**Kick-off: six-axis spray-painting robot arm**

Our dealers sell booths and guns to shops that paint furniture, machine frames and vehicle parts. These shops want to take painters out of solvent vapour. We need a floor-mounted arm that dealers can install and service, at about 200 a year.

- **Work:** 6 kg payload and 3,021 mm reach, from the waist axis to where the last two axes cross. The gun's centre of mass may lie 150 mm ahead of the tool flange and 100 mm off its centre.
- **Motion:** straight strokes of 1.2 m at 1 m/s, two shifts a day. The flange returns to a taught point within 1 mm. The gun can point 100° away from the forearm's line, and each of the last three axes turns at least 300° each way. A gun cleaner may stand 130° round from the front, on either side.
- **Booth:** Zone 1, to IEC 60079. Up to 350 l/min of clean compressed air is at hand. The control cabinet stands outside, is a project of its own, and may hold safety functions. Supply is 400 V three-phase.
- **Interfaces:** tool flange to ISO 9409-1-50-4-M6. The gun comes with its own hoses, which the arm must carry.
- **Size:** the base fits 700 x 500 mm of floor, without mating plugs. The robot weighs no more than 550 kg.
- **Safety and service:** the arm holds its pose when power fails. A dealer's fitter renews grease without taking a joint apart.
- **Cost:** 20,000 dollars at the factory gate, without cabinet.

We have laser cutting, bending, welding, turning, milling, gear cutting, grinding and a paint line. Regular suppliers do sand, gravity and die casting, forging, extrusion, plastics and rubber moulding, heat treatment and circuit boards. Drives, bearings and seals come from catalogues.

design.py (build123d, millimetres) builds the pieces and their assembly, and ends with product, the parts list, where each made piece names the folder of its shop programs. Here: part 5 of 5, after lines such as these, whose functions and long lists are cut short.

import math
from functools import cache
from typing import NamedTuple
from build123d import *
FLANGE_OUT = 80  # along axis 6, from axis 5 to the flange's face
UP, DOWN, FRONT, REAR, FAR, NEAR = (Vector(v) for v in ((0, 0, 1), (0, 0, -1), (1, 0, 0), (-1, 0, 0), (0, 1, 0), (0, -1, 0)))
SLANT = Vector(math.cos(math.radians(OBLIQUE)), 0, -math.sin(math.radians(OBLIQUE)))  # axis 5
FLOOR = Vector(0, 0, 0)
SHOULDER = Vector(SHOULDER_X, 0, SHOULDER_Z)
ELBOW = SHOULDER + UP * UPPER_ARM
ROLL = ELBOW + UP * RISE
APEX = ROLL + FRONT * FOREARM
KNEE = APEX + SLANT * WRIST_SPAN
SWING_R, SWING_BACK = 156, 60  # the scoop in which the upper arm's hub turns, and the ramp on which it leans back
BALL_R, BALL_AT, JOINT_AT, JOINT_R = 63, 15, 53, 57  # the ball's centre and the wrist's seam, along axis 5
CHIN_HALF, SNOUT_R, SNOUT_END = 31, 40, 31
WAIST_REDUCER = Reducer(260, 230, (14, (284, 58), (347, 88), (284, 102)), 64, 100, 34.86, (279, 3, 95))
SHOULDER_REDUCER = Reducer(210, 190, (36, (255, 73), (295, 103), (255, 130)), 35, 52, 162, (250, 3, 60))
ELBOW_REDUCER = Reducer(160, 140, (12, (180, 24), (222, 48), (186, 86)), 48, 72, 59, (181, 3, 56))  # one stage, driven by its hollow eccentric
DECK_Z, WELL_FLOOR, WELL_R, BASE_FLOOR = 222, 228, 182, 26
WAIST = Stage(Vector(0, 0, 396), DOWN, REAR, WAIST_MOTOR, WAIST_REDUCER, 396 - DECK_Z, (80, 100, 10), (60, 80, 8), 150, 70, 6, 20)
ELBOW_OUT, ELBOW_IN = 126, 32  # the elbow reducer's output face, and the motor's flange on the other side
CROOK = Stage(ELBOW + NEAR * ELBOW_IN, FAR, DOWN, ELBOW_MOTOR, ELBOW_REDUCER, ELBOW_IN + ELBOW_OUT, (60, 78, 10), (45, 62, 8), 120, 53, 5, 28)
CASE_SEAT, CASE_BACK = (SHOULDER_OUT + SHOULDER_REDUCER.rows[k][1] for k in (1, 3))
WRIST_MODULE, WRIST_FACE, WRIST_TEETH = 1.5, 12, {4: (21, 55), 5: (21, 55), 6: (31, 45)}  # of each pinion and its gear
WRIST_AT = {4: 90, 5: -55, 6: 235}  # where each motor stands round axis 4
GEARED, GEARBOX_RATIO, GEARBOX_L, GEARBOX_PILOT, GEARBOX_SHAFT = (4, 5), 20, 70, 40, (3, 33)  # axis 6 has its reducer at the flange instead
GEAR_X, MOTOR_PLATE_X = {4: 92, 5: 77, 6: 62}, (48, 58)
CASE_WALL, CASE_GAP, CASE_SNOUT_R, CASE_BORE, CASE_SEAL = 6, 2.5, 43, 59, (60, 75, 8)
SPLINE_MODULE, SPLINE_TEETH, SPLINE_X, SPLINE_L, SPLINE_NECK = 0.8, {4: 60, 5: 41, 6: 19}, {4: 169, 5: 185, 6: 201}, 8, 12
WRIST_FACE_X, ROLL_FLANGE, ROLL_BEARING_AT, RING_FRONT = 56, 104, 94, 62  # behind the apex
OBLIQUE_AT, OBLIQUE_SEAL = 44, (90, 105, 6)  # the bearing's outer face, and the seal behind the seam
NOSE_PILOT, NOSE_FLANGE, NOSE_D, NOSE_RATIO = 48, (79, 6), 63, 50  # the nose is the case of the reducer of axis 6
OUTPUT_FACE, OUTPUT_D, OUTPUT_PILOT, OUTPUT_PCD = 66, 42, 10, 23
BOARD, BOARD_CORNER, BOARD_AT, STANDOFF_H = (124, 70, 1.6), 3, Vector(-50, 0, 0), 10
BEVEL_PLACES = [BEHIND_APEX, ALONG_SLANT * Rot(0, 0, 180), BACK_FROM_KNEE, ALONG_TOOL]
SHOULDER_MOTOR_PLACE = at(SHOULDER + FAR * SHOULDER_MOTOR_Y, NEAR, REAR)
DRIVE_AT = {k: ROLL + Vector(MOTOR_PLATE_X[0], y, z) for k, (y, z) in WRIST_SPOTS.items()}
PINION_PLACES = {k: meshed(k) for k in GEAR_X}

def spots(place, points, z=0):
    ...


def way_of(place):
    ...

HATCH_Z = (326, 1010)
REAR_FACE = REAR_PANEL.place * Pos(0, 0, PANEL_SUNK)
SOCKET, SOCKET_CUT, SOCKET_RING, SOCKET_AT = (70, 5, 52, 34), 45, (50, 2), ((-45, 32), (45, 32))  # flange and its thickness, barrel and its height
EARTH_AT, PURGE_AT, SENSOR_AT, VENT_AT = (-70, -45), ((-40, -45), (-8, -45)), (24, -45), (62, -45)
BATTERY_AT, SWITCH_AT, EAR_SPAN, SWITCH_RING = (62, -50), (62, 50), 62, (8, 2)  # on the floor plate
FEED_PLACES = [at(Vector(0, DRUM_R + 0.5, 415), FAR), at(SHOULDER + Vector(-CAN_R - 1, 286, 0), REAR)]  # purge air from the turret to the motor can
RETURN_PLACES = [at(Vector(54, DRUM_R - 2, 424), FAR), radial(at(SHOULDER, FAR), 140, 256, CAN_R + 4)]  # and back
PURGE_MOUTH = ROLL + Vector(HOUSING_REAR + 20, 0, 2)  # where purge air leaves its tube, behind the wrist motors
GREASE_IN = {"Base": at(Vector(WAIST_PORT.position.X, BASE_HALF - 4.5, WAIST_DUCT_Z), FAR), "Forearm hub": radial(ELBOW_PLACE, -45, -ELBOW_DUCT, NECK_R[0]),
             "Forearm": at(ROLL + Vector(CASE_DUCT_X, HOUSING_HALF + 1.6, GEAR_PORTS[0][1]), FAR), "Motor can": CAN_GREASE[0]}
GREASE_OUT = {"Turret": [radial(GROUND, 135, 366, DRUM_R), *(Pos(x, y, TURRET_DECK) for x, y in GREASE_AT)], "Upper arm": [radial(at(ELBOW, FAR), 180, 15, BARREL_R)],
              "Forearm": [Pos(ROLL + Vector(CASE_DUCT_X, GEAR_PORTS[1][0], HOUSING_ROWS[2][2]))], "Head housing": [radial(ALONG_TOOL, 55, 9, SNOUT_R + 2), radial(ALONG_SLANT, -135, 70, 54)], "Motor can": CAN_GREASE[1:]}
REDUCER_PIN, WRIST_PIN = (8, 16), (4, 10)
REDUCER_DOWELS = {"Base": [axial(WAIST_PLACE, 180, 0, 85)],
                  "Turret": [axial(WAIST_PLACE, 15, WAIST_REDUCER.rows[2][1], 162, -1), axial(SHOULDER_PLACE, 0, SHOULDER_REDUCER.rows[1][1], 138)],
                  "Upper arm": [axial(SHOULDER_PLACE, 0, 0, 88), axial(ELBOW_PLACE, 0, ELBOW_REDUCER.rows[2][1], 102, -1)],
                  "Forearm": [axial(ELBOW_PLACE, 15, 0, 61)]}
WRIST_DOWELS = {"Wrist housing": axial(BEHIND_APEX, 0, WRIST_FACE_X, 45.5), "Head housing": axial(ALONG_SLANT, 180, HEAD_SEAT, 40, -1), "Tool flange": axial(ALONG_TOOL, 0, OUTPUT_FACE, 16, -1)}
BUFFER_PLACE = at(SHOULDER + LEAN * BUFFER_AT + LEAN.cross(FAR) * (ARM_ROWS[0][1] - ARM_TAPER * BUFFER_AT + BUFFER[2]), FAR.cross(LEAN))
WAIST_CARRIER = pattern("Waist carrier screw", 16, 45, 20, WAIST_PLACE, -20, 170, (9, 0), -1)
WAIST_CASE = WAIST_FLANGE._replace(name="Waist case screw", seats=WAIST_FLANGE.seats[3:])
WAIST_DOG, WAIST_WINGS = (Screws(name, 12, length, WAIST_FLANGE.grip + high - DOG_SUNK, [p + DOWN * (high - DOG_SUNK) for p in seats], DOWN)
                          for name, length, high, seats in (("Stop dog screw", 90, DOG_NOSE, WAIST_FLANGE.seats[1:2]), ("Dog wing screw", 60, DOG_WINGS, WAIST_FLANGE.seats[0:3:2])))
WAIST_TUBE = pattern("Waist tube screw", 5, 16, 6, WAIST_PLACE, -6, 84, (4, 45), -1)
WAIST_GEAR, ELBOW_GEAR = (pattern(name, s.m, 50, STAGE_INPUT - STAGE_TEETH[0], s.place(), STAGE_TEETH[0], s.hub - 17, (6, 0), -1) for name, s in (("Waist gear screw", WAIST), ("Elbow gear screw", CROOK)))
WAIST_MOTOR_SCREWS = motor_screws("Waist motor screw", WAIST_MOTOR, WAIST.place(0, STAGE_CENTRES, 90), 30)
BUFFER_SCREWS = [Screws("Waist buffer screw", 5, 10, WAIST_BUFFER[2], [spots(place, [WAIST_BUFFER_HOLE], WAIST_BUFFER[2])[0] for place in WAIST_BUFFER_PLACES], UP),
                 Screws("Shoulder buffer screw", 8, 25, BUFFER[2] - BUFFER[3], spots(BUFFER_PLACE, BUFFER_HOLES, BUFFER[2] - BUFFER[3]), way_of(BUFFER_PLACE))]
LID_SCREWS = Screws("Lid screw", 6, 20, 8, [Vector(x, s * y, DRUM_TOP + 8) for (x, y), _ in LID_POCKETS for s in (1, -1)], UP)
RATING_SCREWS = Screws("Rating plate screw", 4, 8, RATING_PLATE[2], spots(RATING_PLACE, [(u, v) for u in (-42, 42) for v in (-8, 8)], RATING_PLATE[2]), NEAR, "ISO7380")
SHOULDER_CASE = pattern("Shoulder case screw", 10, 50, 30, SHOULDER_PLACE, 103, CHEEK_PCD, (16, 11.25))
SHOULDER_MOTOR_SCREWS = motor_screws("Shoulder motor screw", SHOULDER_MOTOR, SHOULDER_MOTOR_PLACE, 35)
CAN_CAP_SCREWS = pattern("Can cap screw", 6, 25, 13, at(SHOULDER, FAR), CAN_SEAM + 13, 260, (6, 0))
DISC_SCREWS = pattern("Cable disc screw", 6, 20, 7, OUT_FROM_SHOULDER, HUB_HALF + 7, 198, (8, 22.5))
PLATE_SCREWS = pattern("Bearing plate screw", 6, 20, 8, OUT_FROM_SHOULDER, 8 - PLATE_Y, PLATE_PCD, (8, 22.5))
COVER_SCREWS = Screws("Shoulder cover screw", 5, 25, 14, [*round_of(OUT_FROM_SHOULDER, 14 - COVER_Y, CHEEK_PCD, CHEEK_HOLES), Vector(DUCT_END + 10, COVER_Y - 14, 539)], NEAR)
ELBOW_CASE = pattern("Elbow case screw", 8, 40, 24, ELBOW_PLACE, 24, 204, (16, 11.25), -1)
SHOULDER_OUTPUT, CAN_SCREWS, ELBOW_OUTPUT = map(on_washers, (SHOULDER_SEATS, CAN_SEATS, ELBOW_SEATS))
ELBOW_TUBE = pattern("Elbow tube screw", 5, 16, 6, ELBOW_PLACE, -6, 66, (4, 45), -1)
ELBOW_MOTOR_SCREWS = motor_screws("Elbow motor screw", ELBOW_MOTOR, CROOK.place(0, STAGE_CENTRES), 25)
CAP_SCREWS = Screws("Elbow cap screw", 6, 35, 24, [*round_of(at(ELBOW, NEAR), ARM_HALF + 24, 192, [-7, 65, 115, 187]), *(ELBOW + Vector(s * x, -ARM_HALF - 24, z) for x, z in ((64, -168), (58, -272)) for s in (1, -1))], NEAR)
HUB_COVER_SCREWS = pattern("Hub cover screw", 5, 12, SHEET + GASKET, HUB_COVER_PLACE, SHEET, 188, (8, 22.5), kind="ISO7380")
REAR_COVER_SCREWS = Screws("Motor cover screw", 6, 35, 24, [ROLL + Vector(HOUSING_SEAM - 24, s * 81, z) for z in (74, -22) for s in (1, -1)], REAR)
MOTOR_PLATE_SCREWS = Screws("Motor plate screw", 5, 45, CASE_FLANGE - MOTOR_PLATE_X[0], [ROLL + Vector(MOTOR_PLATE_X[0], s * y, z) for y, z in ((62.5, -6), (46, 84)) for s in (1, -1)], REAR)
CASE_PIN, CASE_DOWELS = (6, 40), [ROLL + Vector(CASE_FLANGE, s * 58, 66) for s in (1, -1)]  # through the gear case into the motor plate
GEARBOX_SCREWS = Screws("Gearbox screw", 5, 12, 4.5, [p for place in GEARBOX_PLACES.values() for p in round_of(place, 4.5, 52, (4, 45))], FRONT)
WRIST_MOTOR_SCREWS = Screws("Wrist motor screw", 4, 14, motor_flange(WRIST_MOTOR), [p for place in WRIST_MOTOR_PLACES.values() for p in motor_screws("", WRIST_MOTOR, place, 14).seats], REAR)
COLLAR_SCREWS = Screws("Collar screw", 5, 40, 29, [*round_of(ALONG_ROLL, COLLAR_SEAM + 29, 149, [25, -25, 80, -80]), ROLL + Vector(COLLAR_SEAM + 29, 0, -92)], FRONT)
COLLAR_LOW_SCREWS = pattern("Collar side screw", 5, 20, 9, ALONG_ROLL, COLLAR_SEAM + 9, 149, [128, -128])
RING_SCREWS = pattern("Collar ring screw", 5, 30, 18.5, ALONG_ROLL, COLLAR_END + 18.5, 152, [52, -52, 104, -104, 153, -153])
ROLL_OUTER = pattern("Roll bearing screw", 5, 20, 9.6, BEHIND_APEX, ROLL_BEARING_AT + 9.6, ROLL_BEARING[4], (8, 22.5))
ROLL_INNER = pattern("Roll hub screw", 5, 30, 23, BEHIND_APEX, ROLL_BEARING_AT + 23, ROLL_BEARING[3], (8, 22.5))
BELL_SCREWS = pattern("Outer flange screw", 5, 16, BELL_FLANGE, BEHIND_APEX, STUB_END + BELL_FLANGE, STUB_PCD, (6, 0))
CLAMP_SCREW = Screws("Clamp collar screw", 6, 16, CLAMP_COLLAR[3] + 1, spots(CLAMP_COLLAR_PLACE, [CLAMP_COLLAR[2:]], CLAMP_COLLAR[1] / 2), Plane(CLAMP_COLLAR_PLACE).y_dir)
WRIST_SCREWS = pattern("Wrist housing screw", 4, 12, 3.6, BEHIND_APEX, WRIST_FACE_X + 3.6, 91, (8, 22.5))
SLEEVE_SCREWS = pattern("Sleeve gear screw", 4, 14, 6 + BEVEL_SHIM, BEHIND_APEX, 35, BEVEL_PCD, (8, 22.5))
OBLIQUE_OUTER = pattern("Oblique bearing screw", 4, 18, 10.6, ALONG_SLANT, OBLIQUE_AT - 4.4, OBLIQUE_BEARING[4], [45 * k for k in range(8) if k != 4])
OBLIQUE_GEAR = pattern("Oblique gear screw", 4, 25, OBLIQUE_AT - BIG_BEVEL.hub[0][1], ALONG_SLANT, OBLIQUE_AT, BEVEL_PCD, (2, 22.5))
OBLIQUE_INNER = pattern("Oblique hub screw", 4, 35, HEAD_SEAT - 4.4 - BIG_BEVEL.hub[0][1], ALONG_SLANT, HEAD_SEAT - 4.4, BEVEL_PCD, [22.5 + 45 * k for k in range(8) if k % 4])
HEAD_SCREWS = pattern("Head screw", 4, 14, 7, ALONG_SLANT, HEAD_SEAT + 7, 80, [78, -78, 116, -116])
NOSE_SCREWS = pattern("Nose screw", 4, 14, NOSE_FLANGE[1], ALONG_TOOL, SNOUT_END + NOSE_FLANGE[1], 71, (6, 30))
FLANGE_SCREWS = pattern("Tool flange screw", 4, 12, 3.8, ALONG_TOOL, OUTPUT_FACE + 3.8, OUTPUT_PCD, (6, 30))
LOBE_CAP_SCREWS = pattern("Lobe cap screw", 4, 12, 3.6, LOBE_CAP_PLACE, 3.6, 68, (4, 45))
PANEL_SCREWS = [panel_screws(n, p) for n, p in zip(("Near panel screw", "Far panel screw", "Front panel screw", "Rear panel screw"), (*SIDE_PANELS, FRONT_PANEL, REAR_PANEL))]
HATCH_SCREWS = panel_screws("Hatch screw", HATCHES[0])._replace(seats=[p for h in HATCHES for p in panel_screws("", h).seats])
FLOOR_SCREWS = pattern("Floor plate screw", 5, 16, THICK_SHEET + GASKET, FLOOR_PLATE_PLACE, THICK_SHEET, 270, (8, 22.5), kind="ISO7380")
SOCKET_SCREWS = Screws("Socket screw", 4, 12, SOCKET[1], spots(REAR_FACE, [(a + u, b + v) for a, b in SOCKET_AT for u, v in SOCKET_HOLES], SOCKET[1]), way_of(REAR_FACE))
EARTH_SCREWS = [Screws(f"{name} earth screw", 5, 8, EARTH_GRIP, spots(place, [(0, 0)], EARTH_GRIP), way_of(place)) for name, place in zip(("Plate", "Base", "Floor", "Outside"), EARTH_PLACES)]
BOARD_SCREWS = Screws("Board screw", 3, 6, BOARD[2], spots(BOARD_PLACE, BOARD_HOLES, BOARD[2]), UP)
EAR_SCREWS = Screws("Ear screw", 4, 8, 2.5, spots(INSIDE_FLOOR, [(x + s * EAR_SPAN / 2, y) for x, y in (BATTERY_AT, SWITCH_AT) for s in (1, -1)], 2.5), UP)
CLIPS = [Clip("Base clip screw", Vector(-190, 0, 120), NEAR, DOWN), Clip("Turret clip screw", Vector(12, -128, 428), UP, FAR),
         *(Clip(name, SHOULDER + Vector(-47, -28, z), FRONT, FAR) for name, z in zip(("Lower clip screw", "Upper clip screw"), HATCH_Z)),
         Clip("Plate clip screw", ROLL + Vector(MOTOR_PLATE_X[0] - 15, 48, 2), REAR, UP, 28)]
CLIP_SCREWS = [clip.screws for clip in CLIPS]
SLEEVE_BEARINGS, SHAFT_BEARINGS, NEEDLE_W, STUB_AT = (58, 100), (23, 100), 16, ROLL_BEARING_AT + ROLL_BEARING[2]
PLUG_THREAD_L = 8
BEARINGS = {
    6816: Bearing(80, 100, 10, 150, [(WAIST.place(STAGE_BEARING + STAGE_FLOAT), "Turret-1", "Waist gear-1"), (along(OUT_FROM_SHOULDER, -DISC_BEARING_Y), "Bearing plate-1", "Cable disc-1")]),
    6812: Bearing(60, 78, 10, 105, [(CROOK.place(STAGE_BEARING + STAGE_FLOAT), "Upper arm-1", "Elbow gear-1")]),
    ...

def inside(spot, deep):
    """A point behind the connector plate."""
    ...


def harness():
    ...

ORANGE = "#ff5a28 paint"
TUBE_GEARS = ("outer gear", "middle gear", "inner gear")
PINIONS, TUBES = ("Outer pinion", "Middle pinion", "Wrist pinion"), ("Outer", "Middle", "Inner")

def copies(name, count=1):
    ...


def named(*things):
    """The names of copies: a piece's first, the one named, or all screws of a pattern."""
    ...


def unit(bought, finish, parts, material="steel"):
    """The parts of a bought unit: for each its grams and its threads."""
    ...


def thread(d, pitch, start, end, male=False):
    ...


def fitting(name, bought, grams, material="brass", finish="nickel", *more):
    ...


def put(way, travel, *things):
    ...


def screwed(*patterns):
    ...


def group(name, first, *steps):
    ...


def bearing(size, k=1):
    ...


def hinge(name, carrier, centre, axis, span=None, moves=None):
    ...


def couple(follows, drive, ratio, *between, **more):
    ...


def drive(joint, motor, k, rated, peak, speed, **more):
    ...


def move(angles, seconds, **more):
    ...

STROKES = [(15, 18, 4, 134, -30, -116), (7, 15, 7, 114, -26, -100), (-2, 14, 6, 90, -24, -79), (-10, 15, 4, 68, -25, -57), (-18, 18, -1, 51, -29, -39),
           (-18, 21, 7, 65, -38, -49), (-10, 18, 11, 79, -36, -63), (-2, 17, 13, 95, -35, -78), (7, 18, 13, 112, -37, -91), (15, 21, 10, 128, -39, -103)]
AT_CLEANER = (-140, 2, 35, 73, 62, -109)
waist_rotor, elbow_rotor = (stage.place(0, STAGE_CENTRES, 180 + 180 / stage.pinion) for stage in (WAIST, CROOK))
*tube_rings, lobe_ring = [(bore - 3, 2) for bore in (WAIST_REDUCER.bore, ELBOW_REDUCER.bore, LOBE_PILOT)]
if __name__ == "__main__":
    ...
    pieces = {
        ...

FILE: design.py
        **{name: part for seal, sizes, grams in (("Waist seal", WAIST.seal, 35), ("Elbow seal", CROOK.seal, 24), ("Large seal", (80, 100, 10), 55), ("Oblique seal", OBLIQUE_SEAL, 28), ("Case seal", CASE_SEAL, 26)) for name, part in unit("rotary shaft seal {} x {} x {}, type A, fkm".format(*sizes), "brown rubber", {seal: (grams,)}, "rubber FKM").items()},

        **{name: {"bought": "ORING {}x{}".format(*sizes)} for name, sizes in (("Waist reducer ring", WAIST_REDUCER.seal), ("Shoulder reducer ring", SHOULDER_REDUCER.seal), ("Elbow reducer ring", ELBOW_REDUCER.seal), ("Waist tube ring", tube_rings[0]), ("Elbow tube ring", tube_rings[1]), ("Lobe cap ring", lobe_ring), ("Switch ring", SWITCH_RING), ("Socket ring", SOCKET_RING))},
        "Pinion set screw": {"bought": "ISO4026 M6x8"}, "Wrist set screw": {"bought": "ISO4026 M4x5"}, "Dowel": {"bought": "ISO2338 6x16"},
        **{name: {"bought": "ISO2338 {}x{}".format(*sizes)} for name, sizes in (("Wrist dowel", WRIST_PIN), ("Case dowel", CASE_PIN))},
        **unit("hardened dowel pin 10 m6 x 24, steel, ISO 8734", "ground steel", {"Dog dowel": (15,)}),
        **unit("hardened diamond dowel pin 10 m6 x 24, head 9.95, steel, shank to ISO 8734", "ground steel", {"Dog diamond pin": (11.5,)}),
        **unit("hardened diamond dowel pin 8 m6 x 16, head 7.95, steel, shank to ISO 8734", "ground steel", {"Reducer dowel": (4.9,)}),
        **{name: {"bought": f"ISO7089 M{m}"} for name, m in (("Shoulder washer", 12), ("Elbow washer", 10), ("Can washer", 8))},
        **unit("shim ring DIN 988 12 x 18 x 0.5", "bright steel", {"Shim": (0.55,)}),
        **unit("P-clip 48 mm, band 12 wide, DIN 3016 form A, M5", "zinc steel", {"Clip": (20,)}),
        **unit("P-clip 28 mm, band 12 wide, DIN 3016 form A, M5", "zinc steel", {"Small clip": (13,)}),
        **unit("spring lock washer M5, DIN 127 B, 5.1 x 9.2 x 1.2", "zinc steel", {"Lock washer": (0.4,)}, "spring steel"),
        **unit("taper screw plug DIN906 M8x1, steel, hexagon socket 4", "zinc steel", {"Grease plug": (2.5, thread(8, 1, FLOOR, DOWN * 8, True))}),
        **unit("parallel key DIN6885 A 5 x 5 x 25, steel C45", "bright steel", {"Key": (4.7,)}, "steel C45"),
        **unit("ISO 8752 spring pin 4 x 20", "oiled spring steel", {"Spring pin": (1.2,)}, "spring steel"),
        **unit("ISO 8752 spring pin 4 x 28", "oiled spring steel", {"Tube pin": (1.7,)}, "spring steel"),
        "Circlip": {"bought": "DIN 471 circlip 35 x 1.5", "material": "spring steel", "finish": "blackened steel", "grams": 4, "flexible": True},
        **unit("polyurethane block buffer 90 x 50 x 40, 90 Shore A, on a steel foot, for two M8 screws", "black plastic", {"Buffer": (210,)}, "polyurethane"),
        **unit("lifting eye bolt DIN 580 M16", ORANGE, {"Eye bolt": (273, thread(16, 2, FLOOR, DOWN * 27, True))}),
        **fitting("Grease nipple", "grease nipple M8x1, straight", 4.4, "steel", "zinc steel"),
        **fitting("Waist nipple", "grease nipple M16x1.5, straight", 21, "steel", "zinc steel"),
        **fitting("Cable gland", "split Ex e cable gland M25 x 1.5 for made-up leads of 9 to 11 mm", 75),
        **fitting("Purge union", "push-in bulkhead union M16 x 1, 8 mm air tube", 42),
        **fitting("Return union", "push-in union M16 x 1, 12 mm air hose", 36),
        **fitting("Air union", "push-in fitting M10 x 1 taper, 8 mm hose", 20),
        **fitting("Relief valve", "purge vent M25 x 1.5 with spark arrestor, opens at 4 kPa, intrinsically safe flow switch 8 V 270 l/min", 190),
        **fitting("Sensor socket", "M12 panel socket, 8 poles, 30 V 2 A, M16 x 1.5, for intrinsically safe circuits", 25),
        **fitting("Standoff", "brass standoff M3 x 10 with a 6 mm stud", 2.2, "brass", "brass", thread(3, 0.5, UP * STANDOFF_H, UP * (STANDOFF_H - 6))),
        **unit("keyed servo plug with M16 coupling nut, 630 V 30 A", "nickel", {"Motor plug": (40, thread(16, 1, FLOOR, UP * PLUG_THREAD_L))}, "zinc"),
        **unit("keyed servo plug with M12 coupling nut, 630 V 12 A", "nickel", {"Wrist motor plug": (18, thread(12, 1, FLOOR, UP * PLUG_THREAD_L))}, "zinc"),
        **unit("flameproof (Ex d) circular receptacle, flange 70, potted, 37 contacts 690 V 30 A", "grey paint", {"Power socket": (380,)}, "aluminium"),
        **unit("flameproof (Ex d) circular receptacle, flange 70, potted, 37 contacts 250 V 10 A", "grey paint", {"Signal socket": (330,)}, "aluminium"),
        **unit("crimp ring terminal M5, 4 to 6 mm2", "tin", {"Earth terminal": (3,)}, "copper"),
        **unit("encoder backup battery pack 3.6 V 5.2 Ah, lithium primary, fused, intrinsically safe", "black plastic", {"Battery": (70,)}, "ABS"),
        **unit("differential pressure switch, two contacts that open under 2 kPa, 8 V 8 mA, intrinsically safe", "grey plastic", {"Pressure switch": (60,)}, "PA6"),
    }

    held = [named(clamp, clip, screws) for clamp, clip, screws in zip((*copies("Waist clamp", 2), *copies("Shoulder clamp", 2), "Elbow clamp"), (*copies("Clip", 4), "Small clip"), CLIP_SCREWS)]
    dowels = list(zip(copies("Reducer dowel", 6) + copies("Wrist dowel", 3), [host for host, places in REDUCER_DOWELS.items() for _ in places] + list(WRIST_DOWELS)))
    dog_pins = named("Dog dowel", "Dog diamond pin")
    plugs = list(zip(copies("Grease plug", 8), [host for host, places in GREASE_OUT.items() for _ in places]))
    bodies = {
        "base": named("Base"),
        "turret": named("Turret", "Turret lid", "Lid gasket", "Shoulder gasket", "Can gasket", LID_SCREWS, copies("Eye bolt", 2), "Purge union-3", "Grease nipple-3", "Air union", copies("Return union", 2), copies("Cable gland", 4),
                        "Rating plate", RATING_SCREWS, "Shoulder cover", COVER_SCREWS, "Buffer", BUFFER_SCREWS[1], held[1], "Waist reducer case", "Waist reducer ring", WAIST_CASE, "Stop dog", dog_pins, WAIST_DOG, WAIST_WINGS, "Waist seal",
                        "Waist motor", WAIST_MOTOR_SCREWS, copies("Motor plug", 4), "Shoulder reducer case", "Shoulder reducer ring", SHOULDER_CASE, "Motor can", copies("Can washer", 8), CAN_SCREWS,
                        "Shoulder motor", SHOULDER_MOTOR_SCREWS, "Can cap", CAN_CAP_SCREWS, "Bearing plate", PLATE_SCREWS, "Large seal-1"),
        "waist gear": named("Waist gear", WAIST_GEAR, "Waist reducer input"),
        "waist rotor": named("Waist motor shaft", "Waist pinion", "Pinion set screw-1"),
        "shoulder rotor": named("Shoulder motor shaft", "Shoulder reducer input"),
        "upper arm": named("Upper arm", "Shoulder reducer carrier", copies("Shoulder washer", 16), SHOULDER_OUTPUT, "Cable disc", DISC_SCREWS, *held[2:4], copies("Hatch", 2), copies("Hatch gasket", 2), HATCH_SCREWS, "Elbow reducer case", "Elbow reducer ring",
                           ELBOW_CASE, "Elbow seal", "Elbow motor", ELBOW_MOTOR_SCREWS, "Motor plug-5", "Motor plug-6", "Elbow cap", "Elbow gasket", CAP_SCREWS),
        "elbow gear": named("Elbow gear", ELBOW_GEAR, "Elbow reducer input"),
        "elbow rotor": named("Elbow motor shaft", "Elbow pinion", "Pinion set screw-2"),
        "forearm": named("Forearm", "Elbow reducer carrier", copies("Elbow washer", 12), ELBOW_OUTPUT, "Elbow tube", "Elbow tube ring", ELBOW_TUBE, held[4], "Hub cover", "Hub gasket", HUB_COVER_SCREWS, "Motor cover", "Motor gasket", REAR_COVER_SCREWS,
                         "Gear case", "Case seal", copies("Case dowel", 2), "Motor plate", MOTOR_PLATE_SCREWS, copies("Dowel", 2), copies("Gearbox", 2), GEARBOX_SCREWS, copies("Wrist motor", 3), copies("Wrist motor plug", 6), WRIST_MOTOR_SCREWS, copies("Grease nipple", 2),
                         "Collar", COLLAR_SCREWS, COLLAR_LOW_SCREWS, "Collar ring", RING_SCREWS, "Large seal-2", "Roll bearing outer ring", ROLL_OUTER),
        **{f"rotor {k + 3}": named(f"Wrist motor shaft-{k}", f"Gearbox input-{k}") for k in (1, 2)},
        **{f"pinion {k + 3}": named(pinion, f"Wrist set screw-{k}", f"Gearbox output-{k}") for k, pinion in enumerate(PINIONS[:2], 1)},
        "rotor 6": named("Wrist motor shaft-3", PINIONS[2], "Wrist set screw-3"),
        **{gear: named(gear.capitalize()) for gear in TUBE_GEARS},
        "wrist": named("Wrist housing", "Outer tube", "Outer coupling", "Outer flange", BELL_SCREWS, "Roll stub", "Roll bearing inner ring", "Roll hub", ROLL_INNER, WRIST_SCREWS, "Lobe cap", "Lobe cap ring", LOBE_CAP_SCREWS,
                       "Oblique bearing outer ring", OBLIQUE_OUTER, "Oblique seal"),
        "middle tube": named("Middle tube", "Middle coupling", "Key", "Clamp collar", CLAMP_SCREW, "Bevel sleeve", "Circlip", SLEEVE_SCREWS, "Large bevel-1", "Bevel shim-1"),
        "inner tube": named("Inner tube", "Inner coupling", "Tube pin", "Bevel shaft", "Small bevel-1", "Spring pin-1", "Shim-1", "Shim-5"),
        "head": named("Head housing", HEAD_SCREWS, "Oblique hub", OBLIQUE_INNER, OBLIQUE_GEAR, "Oblique bearing inner ring", "Large bevel-2", "Bevel shim-2", "Tool reducer case", NOSE_SCREWS),
        "idler": named("Idler shaft", "Small bevel-2", "Small bevel-3", "Spring pin-2", "Spring pin-3", "Shim-2", "Shim-3"),
        "tool input": named("Tool reducer input", "Small bevel-4", "Spring pin-4", "Shim-4"),
        "flange": named("Tool flange", "Tool reducer output", FLANGE_SCREWS),
    }
    bearing_fits = [(ring_, host, b.pressed in ring_) for size, b in BEARINGS.items() for k, (_, *hosts) in enumerate(b.seats) for ring_, host in zip(bearing(size, k + 1), hosts)]
    for part, host, *_ in bearing_fits + dowels + plugs:
        next(body for body in bodies.values() if named(host)[0] in body).append(part)
    presses = [*((ring_, host) for ring_, host, pressed in bearing_fits if pressed), *dowels, *((d, "Forearm") for d in copies("Dowel", 2) + copies("Case dowel", 2)), *((d, "Stop dog") for d in dog_pins),
               *zip(copies("Spring pin", 4), copies("Small bevel", 4)), ("Tube pin", "Bevel shaft"), ("Inner tube", "Bevel shaft"), ("Key", "Bevel sleeve"),
               ("Waist seal", "Turret"), ("Elbow seal", "Upper arm"), ("Large seal-1", "Bearing plate"), ("Large seal-2", "Collar ring"), ("Oblique seal", "Wrist housing"), ("Case seal", "Gear case")]
    clamps = [*((clamp, clip) for clamp, clip, _ in held), ("Clamp collar", "Middle tube"), ("Middle tube", "Bevel sleeve")]
    welds = [*((f"{tube} tube", f"{tube} coupling") for tube in TUBES), ("Outer tube", "Outer flange")]  # a TIG seam all round
    joins = [*([*named(a, b), kind] for kind, pairs in (("press", presses), ("clamp", clamps), ("weld", welds)) for a, b in pairs), ["Circlip-1", "Bevel sleeve-1", "snap"]]

    def reducer(joint):
        return [f"{joint} reducer {part}" for part in ("case", "carrier", "input")]

    def ringed(name):
        return {"put": named(name), "in_place": "opened"}  # an O-ring is stretched into its groove

    def geared_motor(joint, stage, rotor, k, plugs):
        steps = [put(stage.way, 60, f"{joint} pinion"), put(Plane(rotor).y_dir, 15, f"Pinion set screw-{k}"), put(stage.way, 12, plugs)]
        return group(f"{joint} motor", [f"{joint} motor", f"{joint} motor shaft"], *steps)

    def covered(gasket, cover, screws, travel=60):
        return [put(screws.way, travel, gasket), put(screws.way, travel, cover), *screwed(screws)]

    def pinned_on(k, way):
        return [put(way, 20, f"Shim-{k}"), put(way, 30, f"Small bevel-{k}"), put(Plane(BEVEL_PLACES[k - 1]).y_dir, 30, f"Spring pin-{k}")]

    def clipped(k, *path):
        clamp, clip, screw = held[k]
        return [group(f"clip {k + 1}", clip, put(way_of(CLIPS[k].place), 20, clamp)), {"put": [f"@clip {k + 1}"], "path": list(path)}, *screwed(CLIP_SCREWS[k])]

    def wrist_pinion(k):
        return [put(FRONT, 40, PINIONS[k - 1]), put(Plane(PINION_PLACES[k + 3]).y_dir, 10, f"Wrist set screw-{k}")]

    def wrist_motor_screws(k):
        return put(REAR, 21, named(WRIST_MOTOR_SCREWS)[4 * k - 4:4 * k])

    def wrist_plugs(k):
        return put(FRONT, 12, copies("Wrist motor plug", 2 * k)[-2:])

    def earthed(k, travel=10):
        return [put(EARTH_SCREWS[k].way, travel, f"{part}-{k + 1}") for part in ("Earth terminal", "Lock washer")] + screwed(EARTH_SCREWS[k])

    def plugged_up(host):
        return [put(way_of(place), 12, plug) for place, plug in zip(GREASE_OUT[host], (plug for plug, where in plugs if where == host))]

    outside = way_of(REAR_FACE)
    # A bearing is pressed by its gripped ring, and then slides into or over its other seat.
    order = [
        {"put": ["Base-1"]}, put(UP, 80, copies("Waist buffer", 2)), *screwed(BUFFER_SCREWS[0]), put(UP, 90, "Reducer dowel-1"), put(FAR, 15, "Waist nipple"), *earthed(3),
        group("waist drive", reducer("Waist"), ringed("Waist reducer ring"), put(UP, 20, "Waist gear"), *screwed(WAIST_GEAR), put(UP, 20, bearing(6816))),
        group("dog", "Stop dog", put(UP, 20, dog_pins)),
        group("turret", "Turret", put(DOWN, 120, "Waist seal"), put(DOWN, 30, "Reducer dowel-2"), put(FAR, 70, "Reducer dowel-3"), put(DOWN, 120, "@waist drive"), *screwed(WAIST_CASE), put(DOWN, 60, "@dog"), *screwed(WAIST_DOG, WAIST_WINGS)),
        put(UP, 100, "@turret"), *screwed(WAIST_CARRIER),
        group("waist tube", "Waist tube", ringed("Waist tube ring")), put(DOWN, 420, "@waist tube"), *screwed(WAIST_TUBE), put(way_of(GREASE_OUT["Turret"][0]), 12, "Grease plug-1"), put(UP, 250, "Grease plug-2", "Grease plug-3"),
        *earthed(1, 220), *clipped(0, NEAR * 300), *clipped(1, UP * 10, FAR * 70, REAR * 90, UP * 220),
        geared_motor("Waist", WAIST, waist_rotor, 1, ["Motor plug-1", "Motor plug-2"]), put(UP, 300, "@Waist motor"), *screwed(WAIST_MOTOR_SCREWS), put(way_of(BUFFER_PLACE), 60, "Buffer"), *screwed(BUFFER_SCREWS[1]),
        group("upper arm", "Upper arm", put(FAR, 60, "Reducer dowel-4", "Reducer dowel-5"), *clipped(2, FRONT * 30, DOWN * HATCH_Z[0], NEAR * 130), *clipped(3, FRONT * 30, UP * 60, NEAR * 130)), put(UP, 350, "@upper arm"),
        group("shoulder drive", reducer("Shoulder"), ringed("Shoulder reducer ring")), put(FAR, 150, "@shoulder drive"), *screwed(SHOULDER_CASE), put(NEAR, 20, copies("Shoulder washer", 16)), *screwed(SHOULDER_OUTPUT),
        put(FAR, 30, "Motor can"), put(FAR, 120, copies("Can washer", 8)), *screwed(CAN_SCREWS), put(DOWN, 20, "Grease nipple-3"), *plugged_up("Motor can"),
        group("shoulder motor", ["Shoulder motor", "Shoulder motor shaft"], put(NEAR, 12, "Motor plug-3", "Motor plug-4")), put(FAR, 200, "@shoulder motor"), *screwed(SHOULDER_MOTOR_SCREWS),
        put(FAR, 30, "Purge union-3", "Return union-1", "Cable gland-1", "Cable gland-2"), put(REAR, 30, "Air union", "Cable gland-3", "Cable gland-4"), put(way_of(RETURN_PLACES[1]), 30, "Return union-2"),
        group("cable disc", "Cable disc", put(NEAR, 35, bearing(6816, 2))), put(NEAR, 80, "@cable disc"), *screwed(DISC_SCREWS),
        group("bearing plate", "Bearing plate", put(NEAR, 20, "Large seal-1")), put(NEAR, 60, "@bearing plate"), *screwed(PLATE_SCREWS), put(FAR, 170, "Elbow seal"),
        group("elbow drive", reducer("Elbow"), ringed("Elbow reducer ring"), put(NEAR, 20, "Elbow gear"), *screwed(ELBOW_GEAR), put(NEAR, 20, bearing(6812))), put(FAR, 160, "@elbow drive"), *screwed(ELBOW_CASE),
        *plugged_up("Upper arm"), geared_motor("Elbow", CROOK, elbow_rotor, 2, ["Motor plug-5", "Motor plug-6"]), put(NEAR, 150, "@Elbow motor"), *screwed(ELBOW_MOTOR_SCREWS),
        group("forearm", "Forearm", put(NEAR, 30, "Reducer dowel-6"), put(REAR, 130, copies("Case dowel", 2)), put(FRONT, 20, copies("Dowel", 2)),
              put(way_of(GREASE_IN["Forearm hub"]), 20, "Grease nipple-1"), put(FAR, 20, "Grease nipple-2"), *plugged_up("Forearm"), put(FRONT, 20, "Collar"), *screwed(COLLAR_SCREWS, COLLAR_LOW_SCREWS)),
        put(FAR, 250, "@forearm"), put(FAR, 50, copies("Elbow washer", 12)), *screwed(ELBOW_OUTPUT), group("elbow tube", "Elbow tube", ringed("Elbow tube ring")), put(FAR, 220, "@elbow tube"), *screwed(ELBOW_TUBE),
        group("outer tube", "Outer tube", put(REAR, 30, "Outer coupling"), put(FRONT, 30, "Outer flange")), group("inner tube", "Inner tube", put(REAR, 30, "Inner coupling")),
        group("middle tube", "Middle tube", put(REAR, 30, "Middle coupling"), put(FRONT, 30, "Clamp collar")),
        group("idler shaft", "Idler shaft", put(-SLANT, 35, bearing(5901, 2)), *pinned_on(2, -SLANT)),
        group("idler", "Oblique hub", put(-SLANT, 70, "@idler shaft"), put(SLANT, 35, bearing(5901, 3)), *pinned_on(3, SLANT)),
        group("tool drive", [f"Tool reducer {part}" for part in ("case", "input", "output")], *pinned_on(4, REAR)), group("flange", "Tool flange", put(REAR, 15, "Wrist dowel-3")),
        group("bevel shaft", "Bevel shaft", put(FRONT, 105, "Shim-5"), put(FRONT, 105, bearing(6901))),
        group("roll hub", "Bevel sleeve", put(REAR, 160, "@bevel shaft"), put(FRONT, 35, bearing(5901)), *pinned_on(1, FRONT), put(FRONT, 30, "Bevel shim-1"), put(FRONT, 30, "Large bevel-1"), *screwed(SLEEVE_SCREWS),
              put(REAR, 140, bearing(6907)), put(REAR, 140, "Roll hub"), put(REAR, 95, bearing(6807, 2)), put(REAR, 85, "Circlip"), put(UP, 10, "Key")),
        group("collar ring", "Collar ring", put(FRONT, 20, "Large seal-2")), group("lobe cap", "Lobe cap", ringed("Lobe cap ring")), group("head", "Head housing", put(-SLANT, 20, "Wrist dowel-2"), *plugged_up("Head housing")),
        # The large bevel is centred on its bearing by a plug in both bores while its two screws are tightened.
        group("oblique gear", ["Oblique bearing outer ring", "Oblique bearing inner ring"], put(-SLANT, 10, "Bevel shim-2"), put(-SLANT, 20, "Large bevel-2"), *screwed(OBLIQUE_GEAR)),
        group("wrist", "Wrist housing", put(REAR, 20, "Wrist dowel-1"), put(SLANT, 50, "@oblique gear"), *screwed(OBLIQUE_OUTER),
              put(SLANT, 20, "Oblique seal"), put(SLANT, 60, "@idler"), *screwed(OBLIQUE_INNER), put(SLANT, 50, "@head"), *screwed(HEAD_SCREWS), put(FRONT, 40, "@tool drive"), *screwed(NOSE_SCREWS), put(FRONT, 15, "@flange"), *screwed(FLANGE_SCREWS),
              put(REAR, 70, "@roll hub"), *screwed(WRIST_SCREWS), put(FRONT, 20, "@lobe cap"), *screwed(LOBE_CAP_SCREWS),
              put(REAR, 140, "@collar ring"), put(REAR, 100, "Roll bearing outer ring", "Roll bearing inner ring"), *screwed(ROLL_OUTER), put(REAR, 90, "Roll stub"), *screwed(ROLL_INNER),
              put(REAR, 40, "@inner tube"), put(FAR, 35, "Tube pin"), put(REAR, 1200, "@middle tube"), *screwed(CLAMP_SCREW), put(REAR, 1200, "@outer tube"), *screwed(BELL_SCREWS)),
        put(FRONT, 1200, "@wrist"), put(FRONT, 170, named(RING_SCREWS)[:2]), put(FRONT, 35, named(RING_SCREWS)[2:]),
        # From behind, the gear case centres the outer coupling in its seal; then each tube gear in turn finds its coupling, whose mouth is in view.
        group("gear case", "Gear case", put(FRONT, 15, "Case seal"), *[put(REAR, 70, bearing(6805, k)) for k in (1, 2)]), put(REAR, 220, "@gear case"),
        group("outer gear", "Outer gear", put(FRONT, 80, bearing(6811)), put(FRONT, 40, bearing(6810))), group("middle gear", "Middle gear", put(FRONT, 110, bearing(6808)), put(FRONT, 70, bearing(6807))),
        group("inner gear", "Inner gear", put(FRONT, 90, bearing(6803)), put(REAR, 15, bearing(6804))), *[put(REAR, 250, "@" + gear) for gear in TUBE_GEARS],
        *[group(f"drive {k + 3}", [f"Gearbox-{k}", f"Gearbox input-{k}", f"Gearbox output-{k}"], *wrist_pinion(k), put(REAR, 40, f"Wrist motor-{k}", f"Wrist motor shaft-{k}"), wrist_motor_screws(k), wrist_plugs(k)) for k in (1, 2)],
        group("drive 6", ["Wrist motor-3", "Wrist motor shaft-3"], *wrist_pinion(3), wrist_plugs(3)),
        group("wrist drives", "Motor plate", *clipped(4, REAR * 20), put(REAR, 40, "@drive 6"), wrist_motor_screws(3), *[put(REAR, 80, f"@drive {k}") for k in GEARED], *screwed(GEARBOX_SCREWS)),
        put(REAR, 150, "@wrist drives"), *screwed(MOTOR_PLATE_SCREWS),
        *covered("Motor gasket", "Motor cover", REAR_COVER_SCREWS, 150), *covered("Hub gasket", "Hub cover", HUB_COVER_SCREWS, 20), *covered("Elbow gasket", "Elbow cap", CAP_SCREWS, 150),
        *covered(copies("Hatch gasket", 2), copies("Hatch", 2), HATCH_SCREWS), *covered("Can gasket", "Can cap", CAN_CAP_SCREWS, 100), *covered("Shoulder gasket", "Shoulder cover", COVER_SCREWS),
        *covered("Lid gasket", "Turret lid", LID_SCREWS), put(UP, 35, "Eye bolt-1", "Eye bolt-2"), put(NEAR, 80, "Rating plate"), *screwed(RATING_SCREWS),
        group("floor", "Floor plate", put(UP, 10, copies("Standoff", 4)), put(UP, 10, "Encoder board"), *screwed(BOARD_SCREWS), put(UP, 10, "Switch ring"), put(UP, 10, "Battery", "Pressure switch"), *screwed(EAR_SCREWS), *earthed(2)),
        put(DOWN, 30, "Floor gasket"), put(DOWN, 60, "@floor"), *screwed(FLOOR_SCREWS),
        group("connectors", "Connector plate", put(outside, 10, copies("Socket ring", 2)), put(outside, 30, "Power socket", "Signal socket"), *screwed(SOCKET_SCREWS), put(outside, 30, copies("Purge union", 2), "Sensor socket", "Relief valve"),
              *earthed(0)),
        *covered("Rear gasket", "@connectors", PANEL_SCREWS[3]), *covered("Front gasket", "Front panel", PANEL_SCREWS[2]),
        *[step for k in (0, 1) for step in covered(f"Side gasket-{k + 1}", f"Side panel-{k + 1}", PANEL_SCREWS[k])],
    ]

    product = {
        "name": "Six-axis spray-painting robot, 6 kg at 3,021 mm",
        "yearly": 200,
        "pieces": pieces,
        "bodies": bodies,
        "joins": joins,
        "joints": [
            hinge("waist", "base", UP * DECK_Z, UP, [-141, 141], "turret"),
            hinge("shoulder", "turret", SHOULDER + FAR * CASE_SEAT, FAR, [-SWING_BACK, 110], "upper arm"),
            hinge("elbow", "upper arm", ELBOW + FAR * (ELBOW_OUT - 30), FAR, [-80, 65], "forearm"),
            hinge("forearm roll", "forearm", APEX + REAR * ROLL_BEARING_AT, FRONT, [-360, 360], "wrist"),
            hinge("oblique roll", "wrist", APEX + SLANT * JOINT_AT, SLANT, [-360, 360], "head"),
            hinge("tool roll", "head", KNEE + FRONT * OUTPUT_FACE, FRONT, [-360, 360], "flange"),
            hinge("waist gear", "turret", WAIST.seat, WAIST.way),
            hinge("waist rotor", "turret", waist_rotor.position, WAIST.way),
            hinge("shoulder rotor", "turret", SHOULDER_MOTOR_PLACE.position, FAR),
            hinge("elbow gear", "upper arm", CROOK.seat, CROOK.way),
            hinge("elbow rotor", "upper arm", elbow_rotor.position, CROOK.way),
            hinge("middle tube", "wrist", APEX + REAR * SLEEVE_BEARINGS[0], FRONT),
            hinge("inner tube", "middle tube", APEX + REAR * SHAFT_BEARINGS[0], FRONT),
            hinge("idler", "head", APEX + SLANT * JOINT_AT, SLANT),
            hinge("tool input", "head", KNEE + FRONT * SNOUT_END, FRONT),
            *[hinge(name, "forearm", ROLL + FRONT * x, FRONT) for name, x in zip(TUBE_GEARS, GEAR_X.values())],
            *[hinge(f"pinion {k}", "forearm", DRIVE_AT[k], FRONT) for k in GEARED],
            *[hinge(f"rotor {k}", "forearm", p, FRONT) for k, p in DRIVE_AT.items()],
        ],
        # Each tube gear drives its tube by a spline, so the gear of axis 5 turns with axes 4 and 5, and that of axis 6 with all three.
        "loops": [{"type": "slot", "between": [tube, gear], "at": ROLL + Vector(SPLINE_X[k] + SPLINE_L / 2, 0, SPLINE_MODULE * SPLINE_TEETH[k] / 2), "axis": UP, "along": FRONT}
                  for tube, gear, k in zip(("wrist", "middle tube", "inner tube"), TUBE_GEARS, WRIST_AT)],

        "couples": [
            couple("waist gear", "waist", -WAIST_REDUCER.ratio, "Waist reducer input", "Waist reducer case", unit=True),
            couple("waist rotor", "waist gear", -WAIST.gear / WAIST.pinion, "Waist pinion", "Waist gear"),
            couple("shoulder rotor", "shoulder", SHOULDER_REDUCER.ratio, "Shoulder reducer input", "Shoulder reducer carrier", unit=True),
            couple("elbow gear", "elbow", ELBOW_REDUCER.ratio, "Elbow reducer input", "Elbow reducer carrier", unit=True),
            couple("elbow rotor", "elbow gear", -CROOK.gear / CROOK.pinion, "Elbow pinion", "Elbow gear"),
            couple("middle tube", "oblique roll", 1, "Large bevel-1", "Large bevel-2"),
            couple("tool input", "tool roll", -NOSE_RATIO, "Tool reducer input", "Tool reducer output", unit=True),
            couple("idler", "tool input", 1, "Small bevel-3", "Small bevel-4"),
            couple("inner tube", "idler", 1, "Small bevel-1", "Small bevel-2"),
            *[couple(driver, gear, -teeth[1] / teeth[0], pinion, gear.capitalize()) for driver, gear, teeth, pinion in zip(("pinion 4", "pinion 5", "rotor 6"), TUBE_GEARS, WRIST_TEETH.values(), PINIONS)],
            *[couple(f"rotor {k + 3}", f"pinion {k + 3}", GEARBOX_RATIO, f"Gearbox input-{k}", f"Gearbox output-{k}", unit=True) for k in (1, 2)],
        ],
        "drives": [
            drive("waist", "Waist motor", 1, 1690, 4900, 125),
            drive("shoulder", "Shoulder motor", 1, 2600, 7400, 110),
            drive("elbow", "Elbow motor", 1, 800, 2000, 118),
            drive("forearm roll", "Wrist motor", 1, 45, 90, 360),
            drive("oblique roll", "Wrist motor", 2, 35, 70, 360, **{"with": "forearm roll"}),
            drive("tool roll", "Wrist motor", 3, 12, 24, 450, **{"with": "oblique roll"}),  # its motor turns with the forearm roll too
        ],
        "tools": [{"on": "Tool flange-1", "at": KNEE + FRONT * FLANGE_OUT, "payload_kg": 6}],
        # Motor rails, drive to power socket to motor, 400 V: waist 7 A (21 peak), shoulder 9 A (27), elbow 5 A (15), each in 4G1.5 + 2x0.5; wrist 3 x 1.3 A (4), each in 4G0.5 + 2x0.25.
        # Brake rail, 24 V 4 A from the cabinet's relays: one pair in each motor's power cable.
        # Encoder rail, 5 V 1.2 A from the drives, each with a 0 V of its own: signal socket to the board's header, then one screened cable of three pairs from the board to each encoder.
        # The screens run on through the board's earth plane and header to the signal socket; the standoffs earth that plane. The motor cables are screened too, from plug to socket.
        # Backup rail, 3.6 V 0.3 mA: two headers, each behind a diode, so that a new battery is plugged in before the old one comes off; then a resistor in each lead to each encoder.
        # Earth: power socket to the connector plate, the base and the floor plate, each on its own screw, and one core to each motor, which earths the link that carries it. The booth's conductor goes on the base's outside screw.
        # Sensor rail, 8 V 8 mA from the cabinet's intrinsic safety barriers, by a socket of its own: the pressure switch's two contacts, one in each channel of the stop circuit, and the vent's flow switch.
        # Purge (IEC 60079-2): the cabinet meters 240 l/min through a tube to the far end of the wrist motors' bay and 60 l/min to the motor can. That air passes all six motors on its way back to the only outlet, the 4 kPa vent in the base.
        # The purge controller lets power, brake and encoder rails on once the vent has passed 270 l/min for 5 minutes, twelve changes of the 105 l; it then holds 4 kPa with 30 l/min at most.
        # The pressure switch lies at the outlet, where the pressure is lowest, so a leak in any room trips it; the purge then starts anew.
        # No paint enters the robot: the gun's hoses come with the gun, ride outside in clips on upper arm, housing and collar, and hang in a free loop past the wrist.
        "cables": harness(),
        "order": order,
        "show": [move(STROKES[0], 0.8), *[move(angles, 0.3, steady=True) for angles in STROKES[1:]], move(AT_CLEANER, 1.8), move([0] * 6, 1.6)],
        "stands": False,
        "mounted": ["Base-1"],
        "spec": {
            "grams": 450000,
            "volts": 400,
            "mates": [["Tool flange-1", "PCD 50"]],
            "flows": [{"of": "air", "bar": 0.05, "in": mouth, "out": inside(VENT_AT, 5), "bore": 8} for mouth in (PURGE_MOUTH, spots(FEED_PLACES[1], [(0, 0)], -16)[0])],
        },
    }
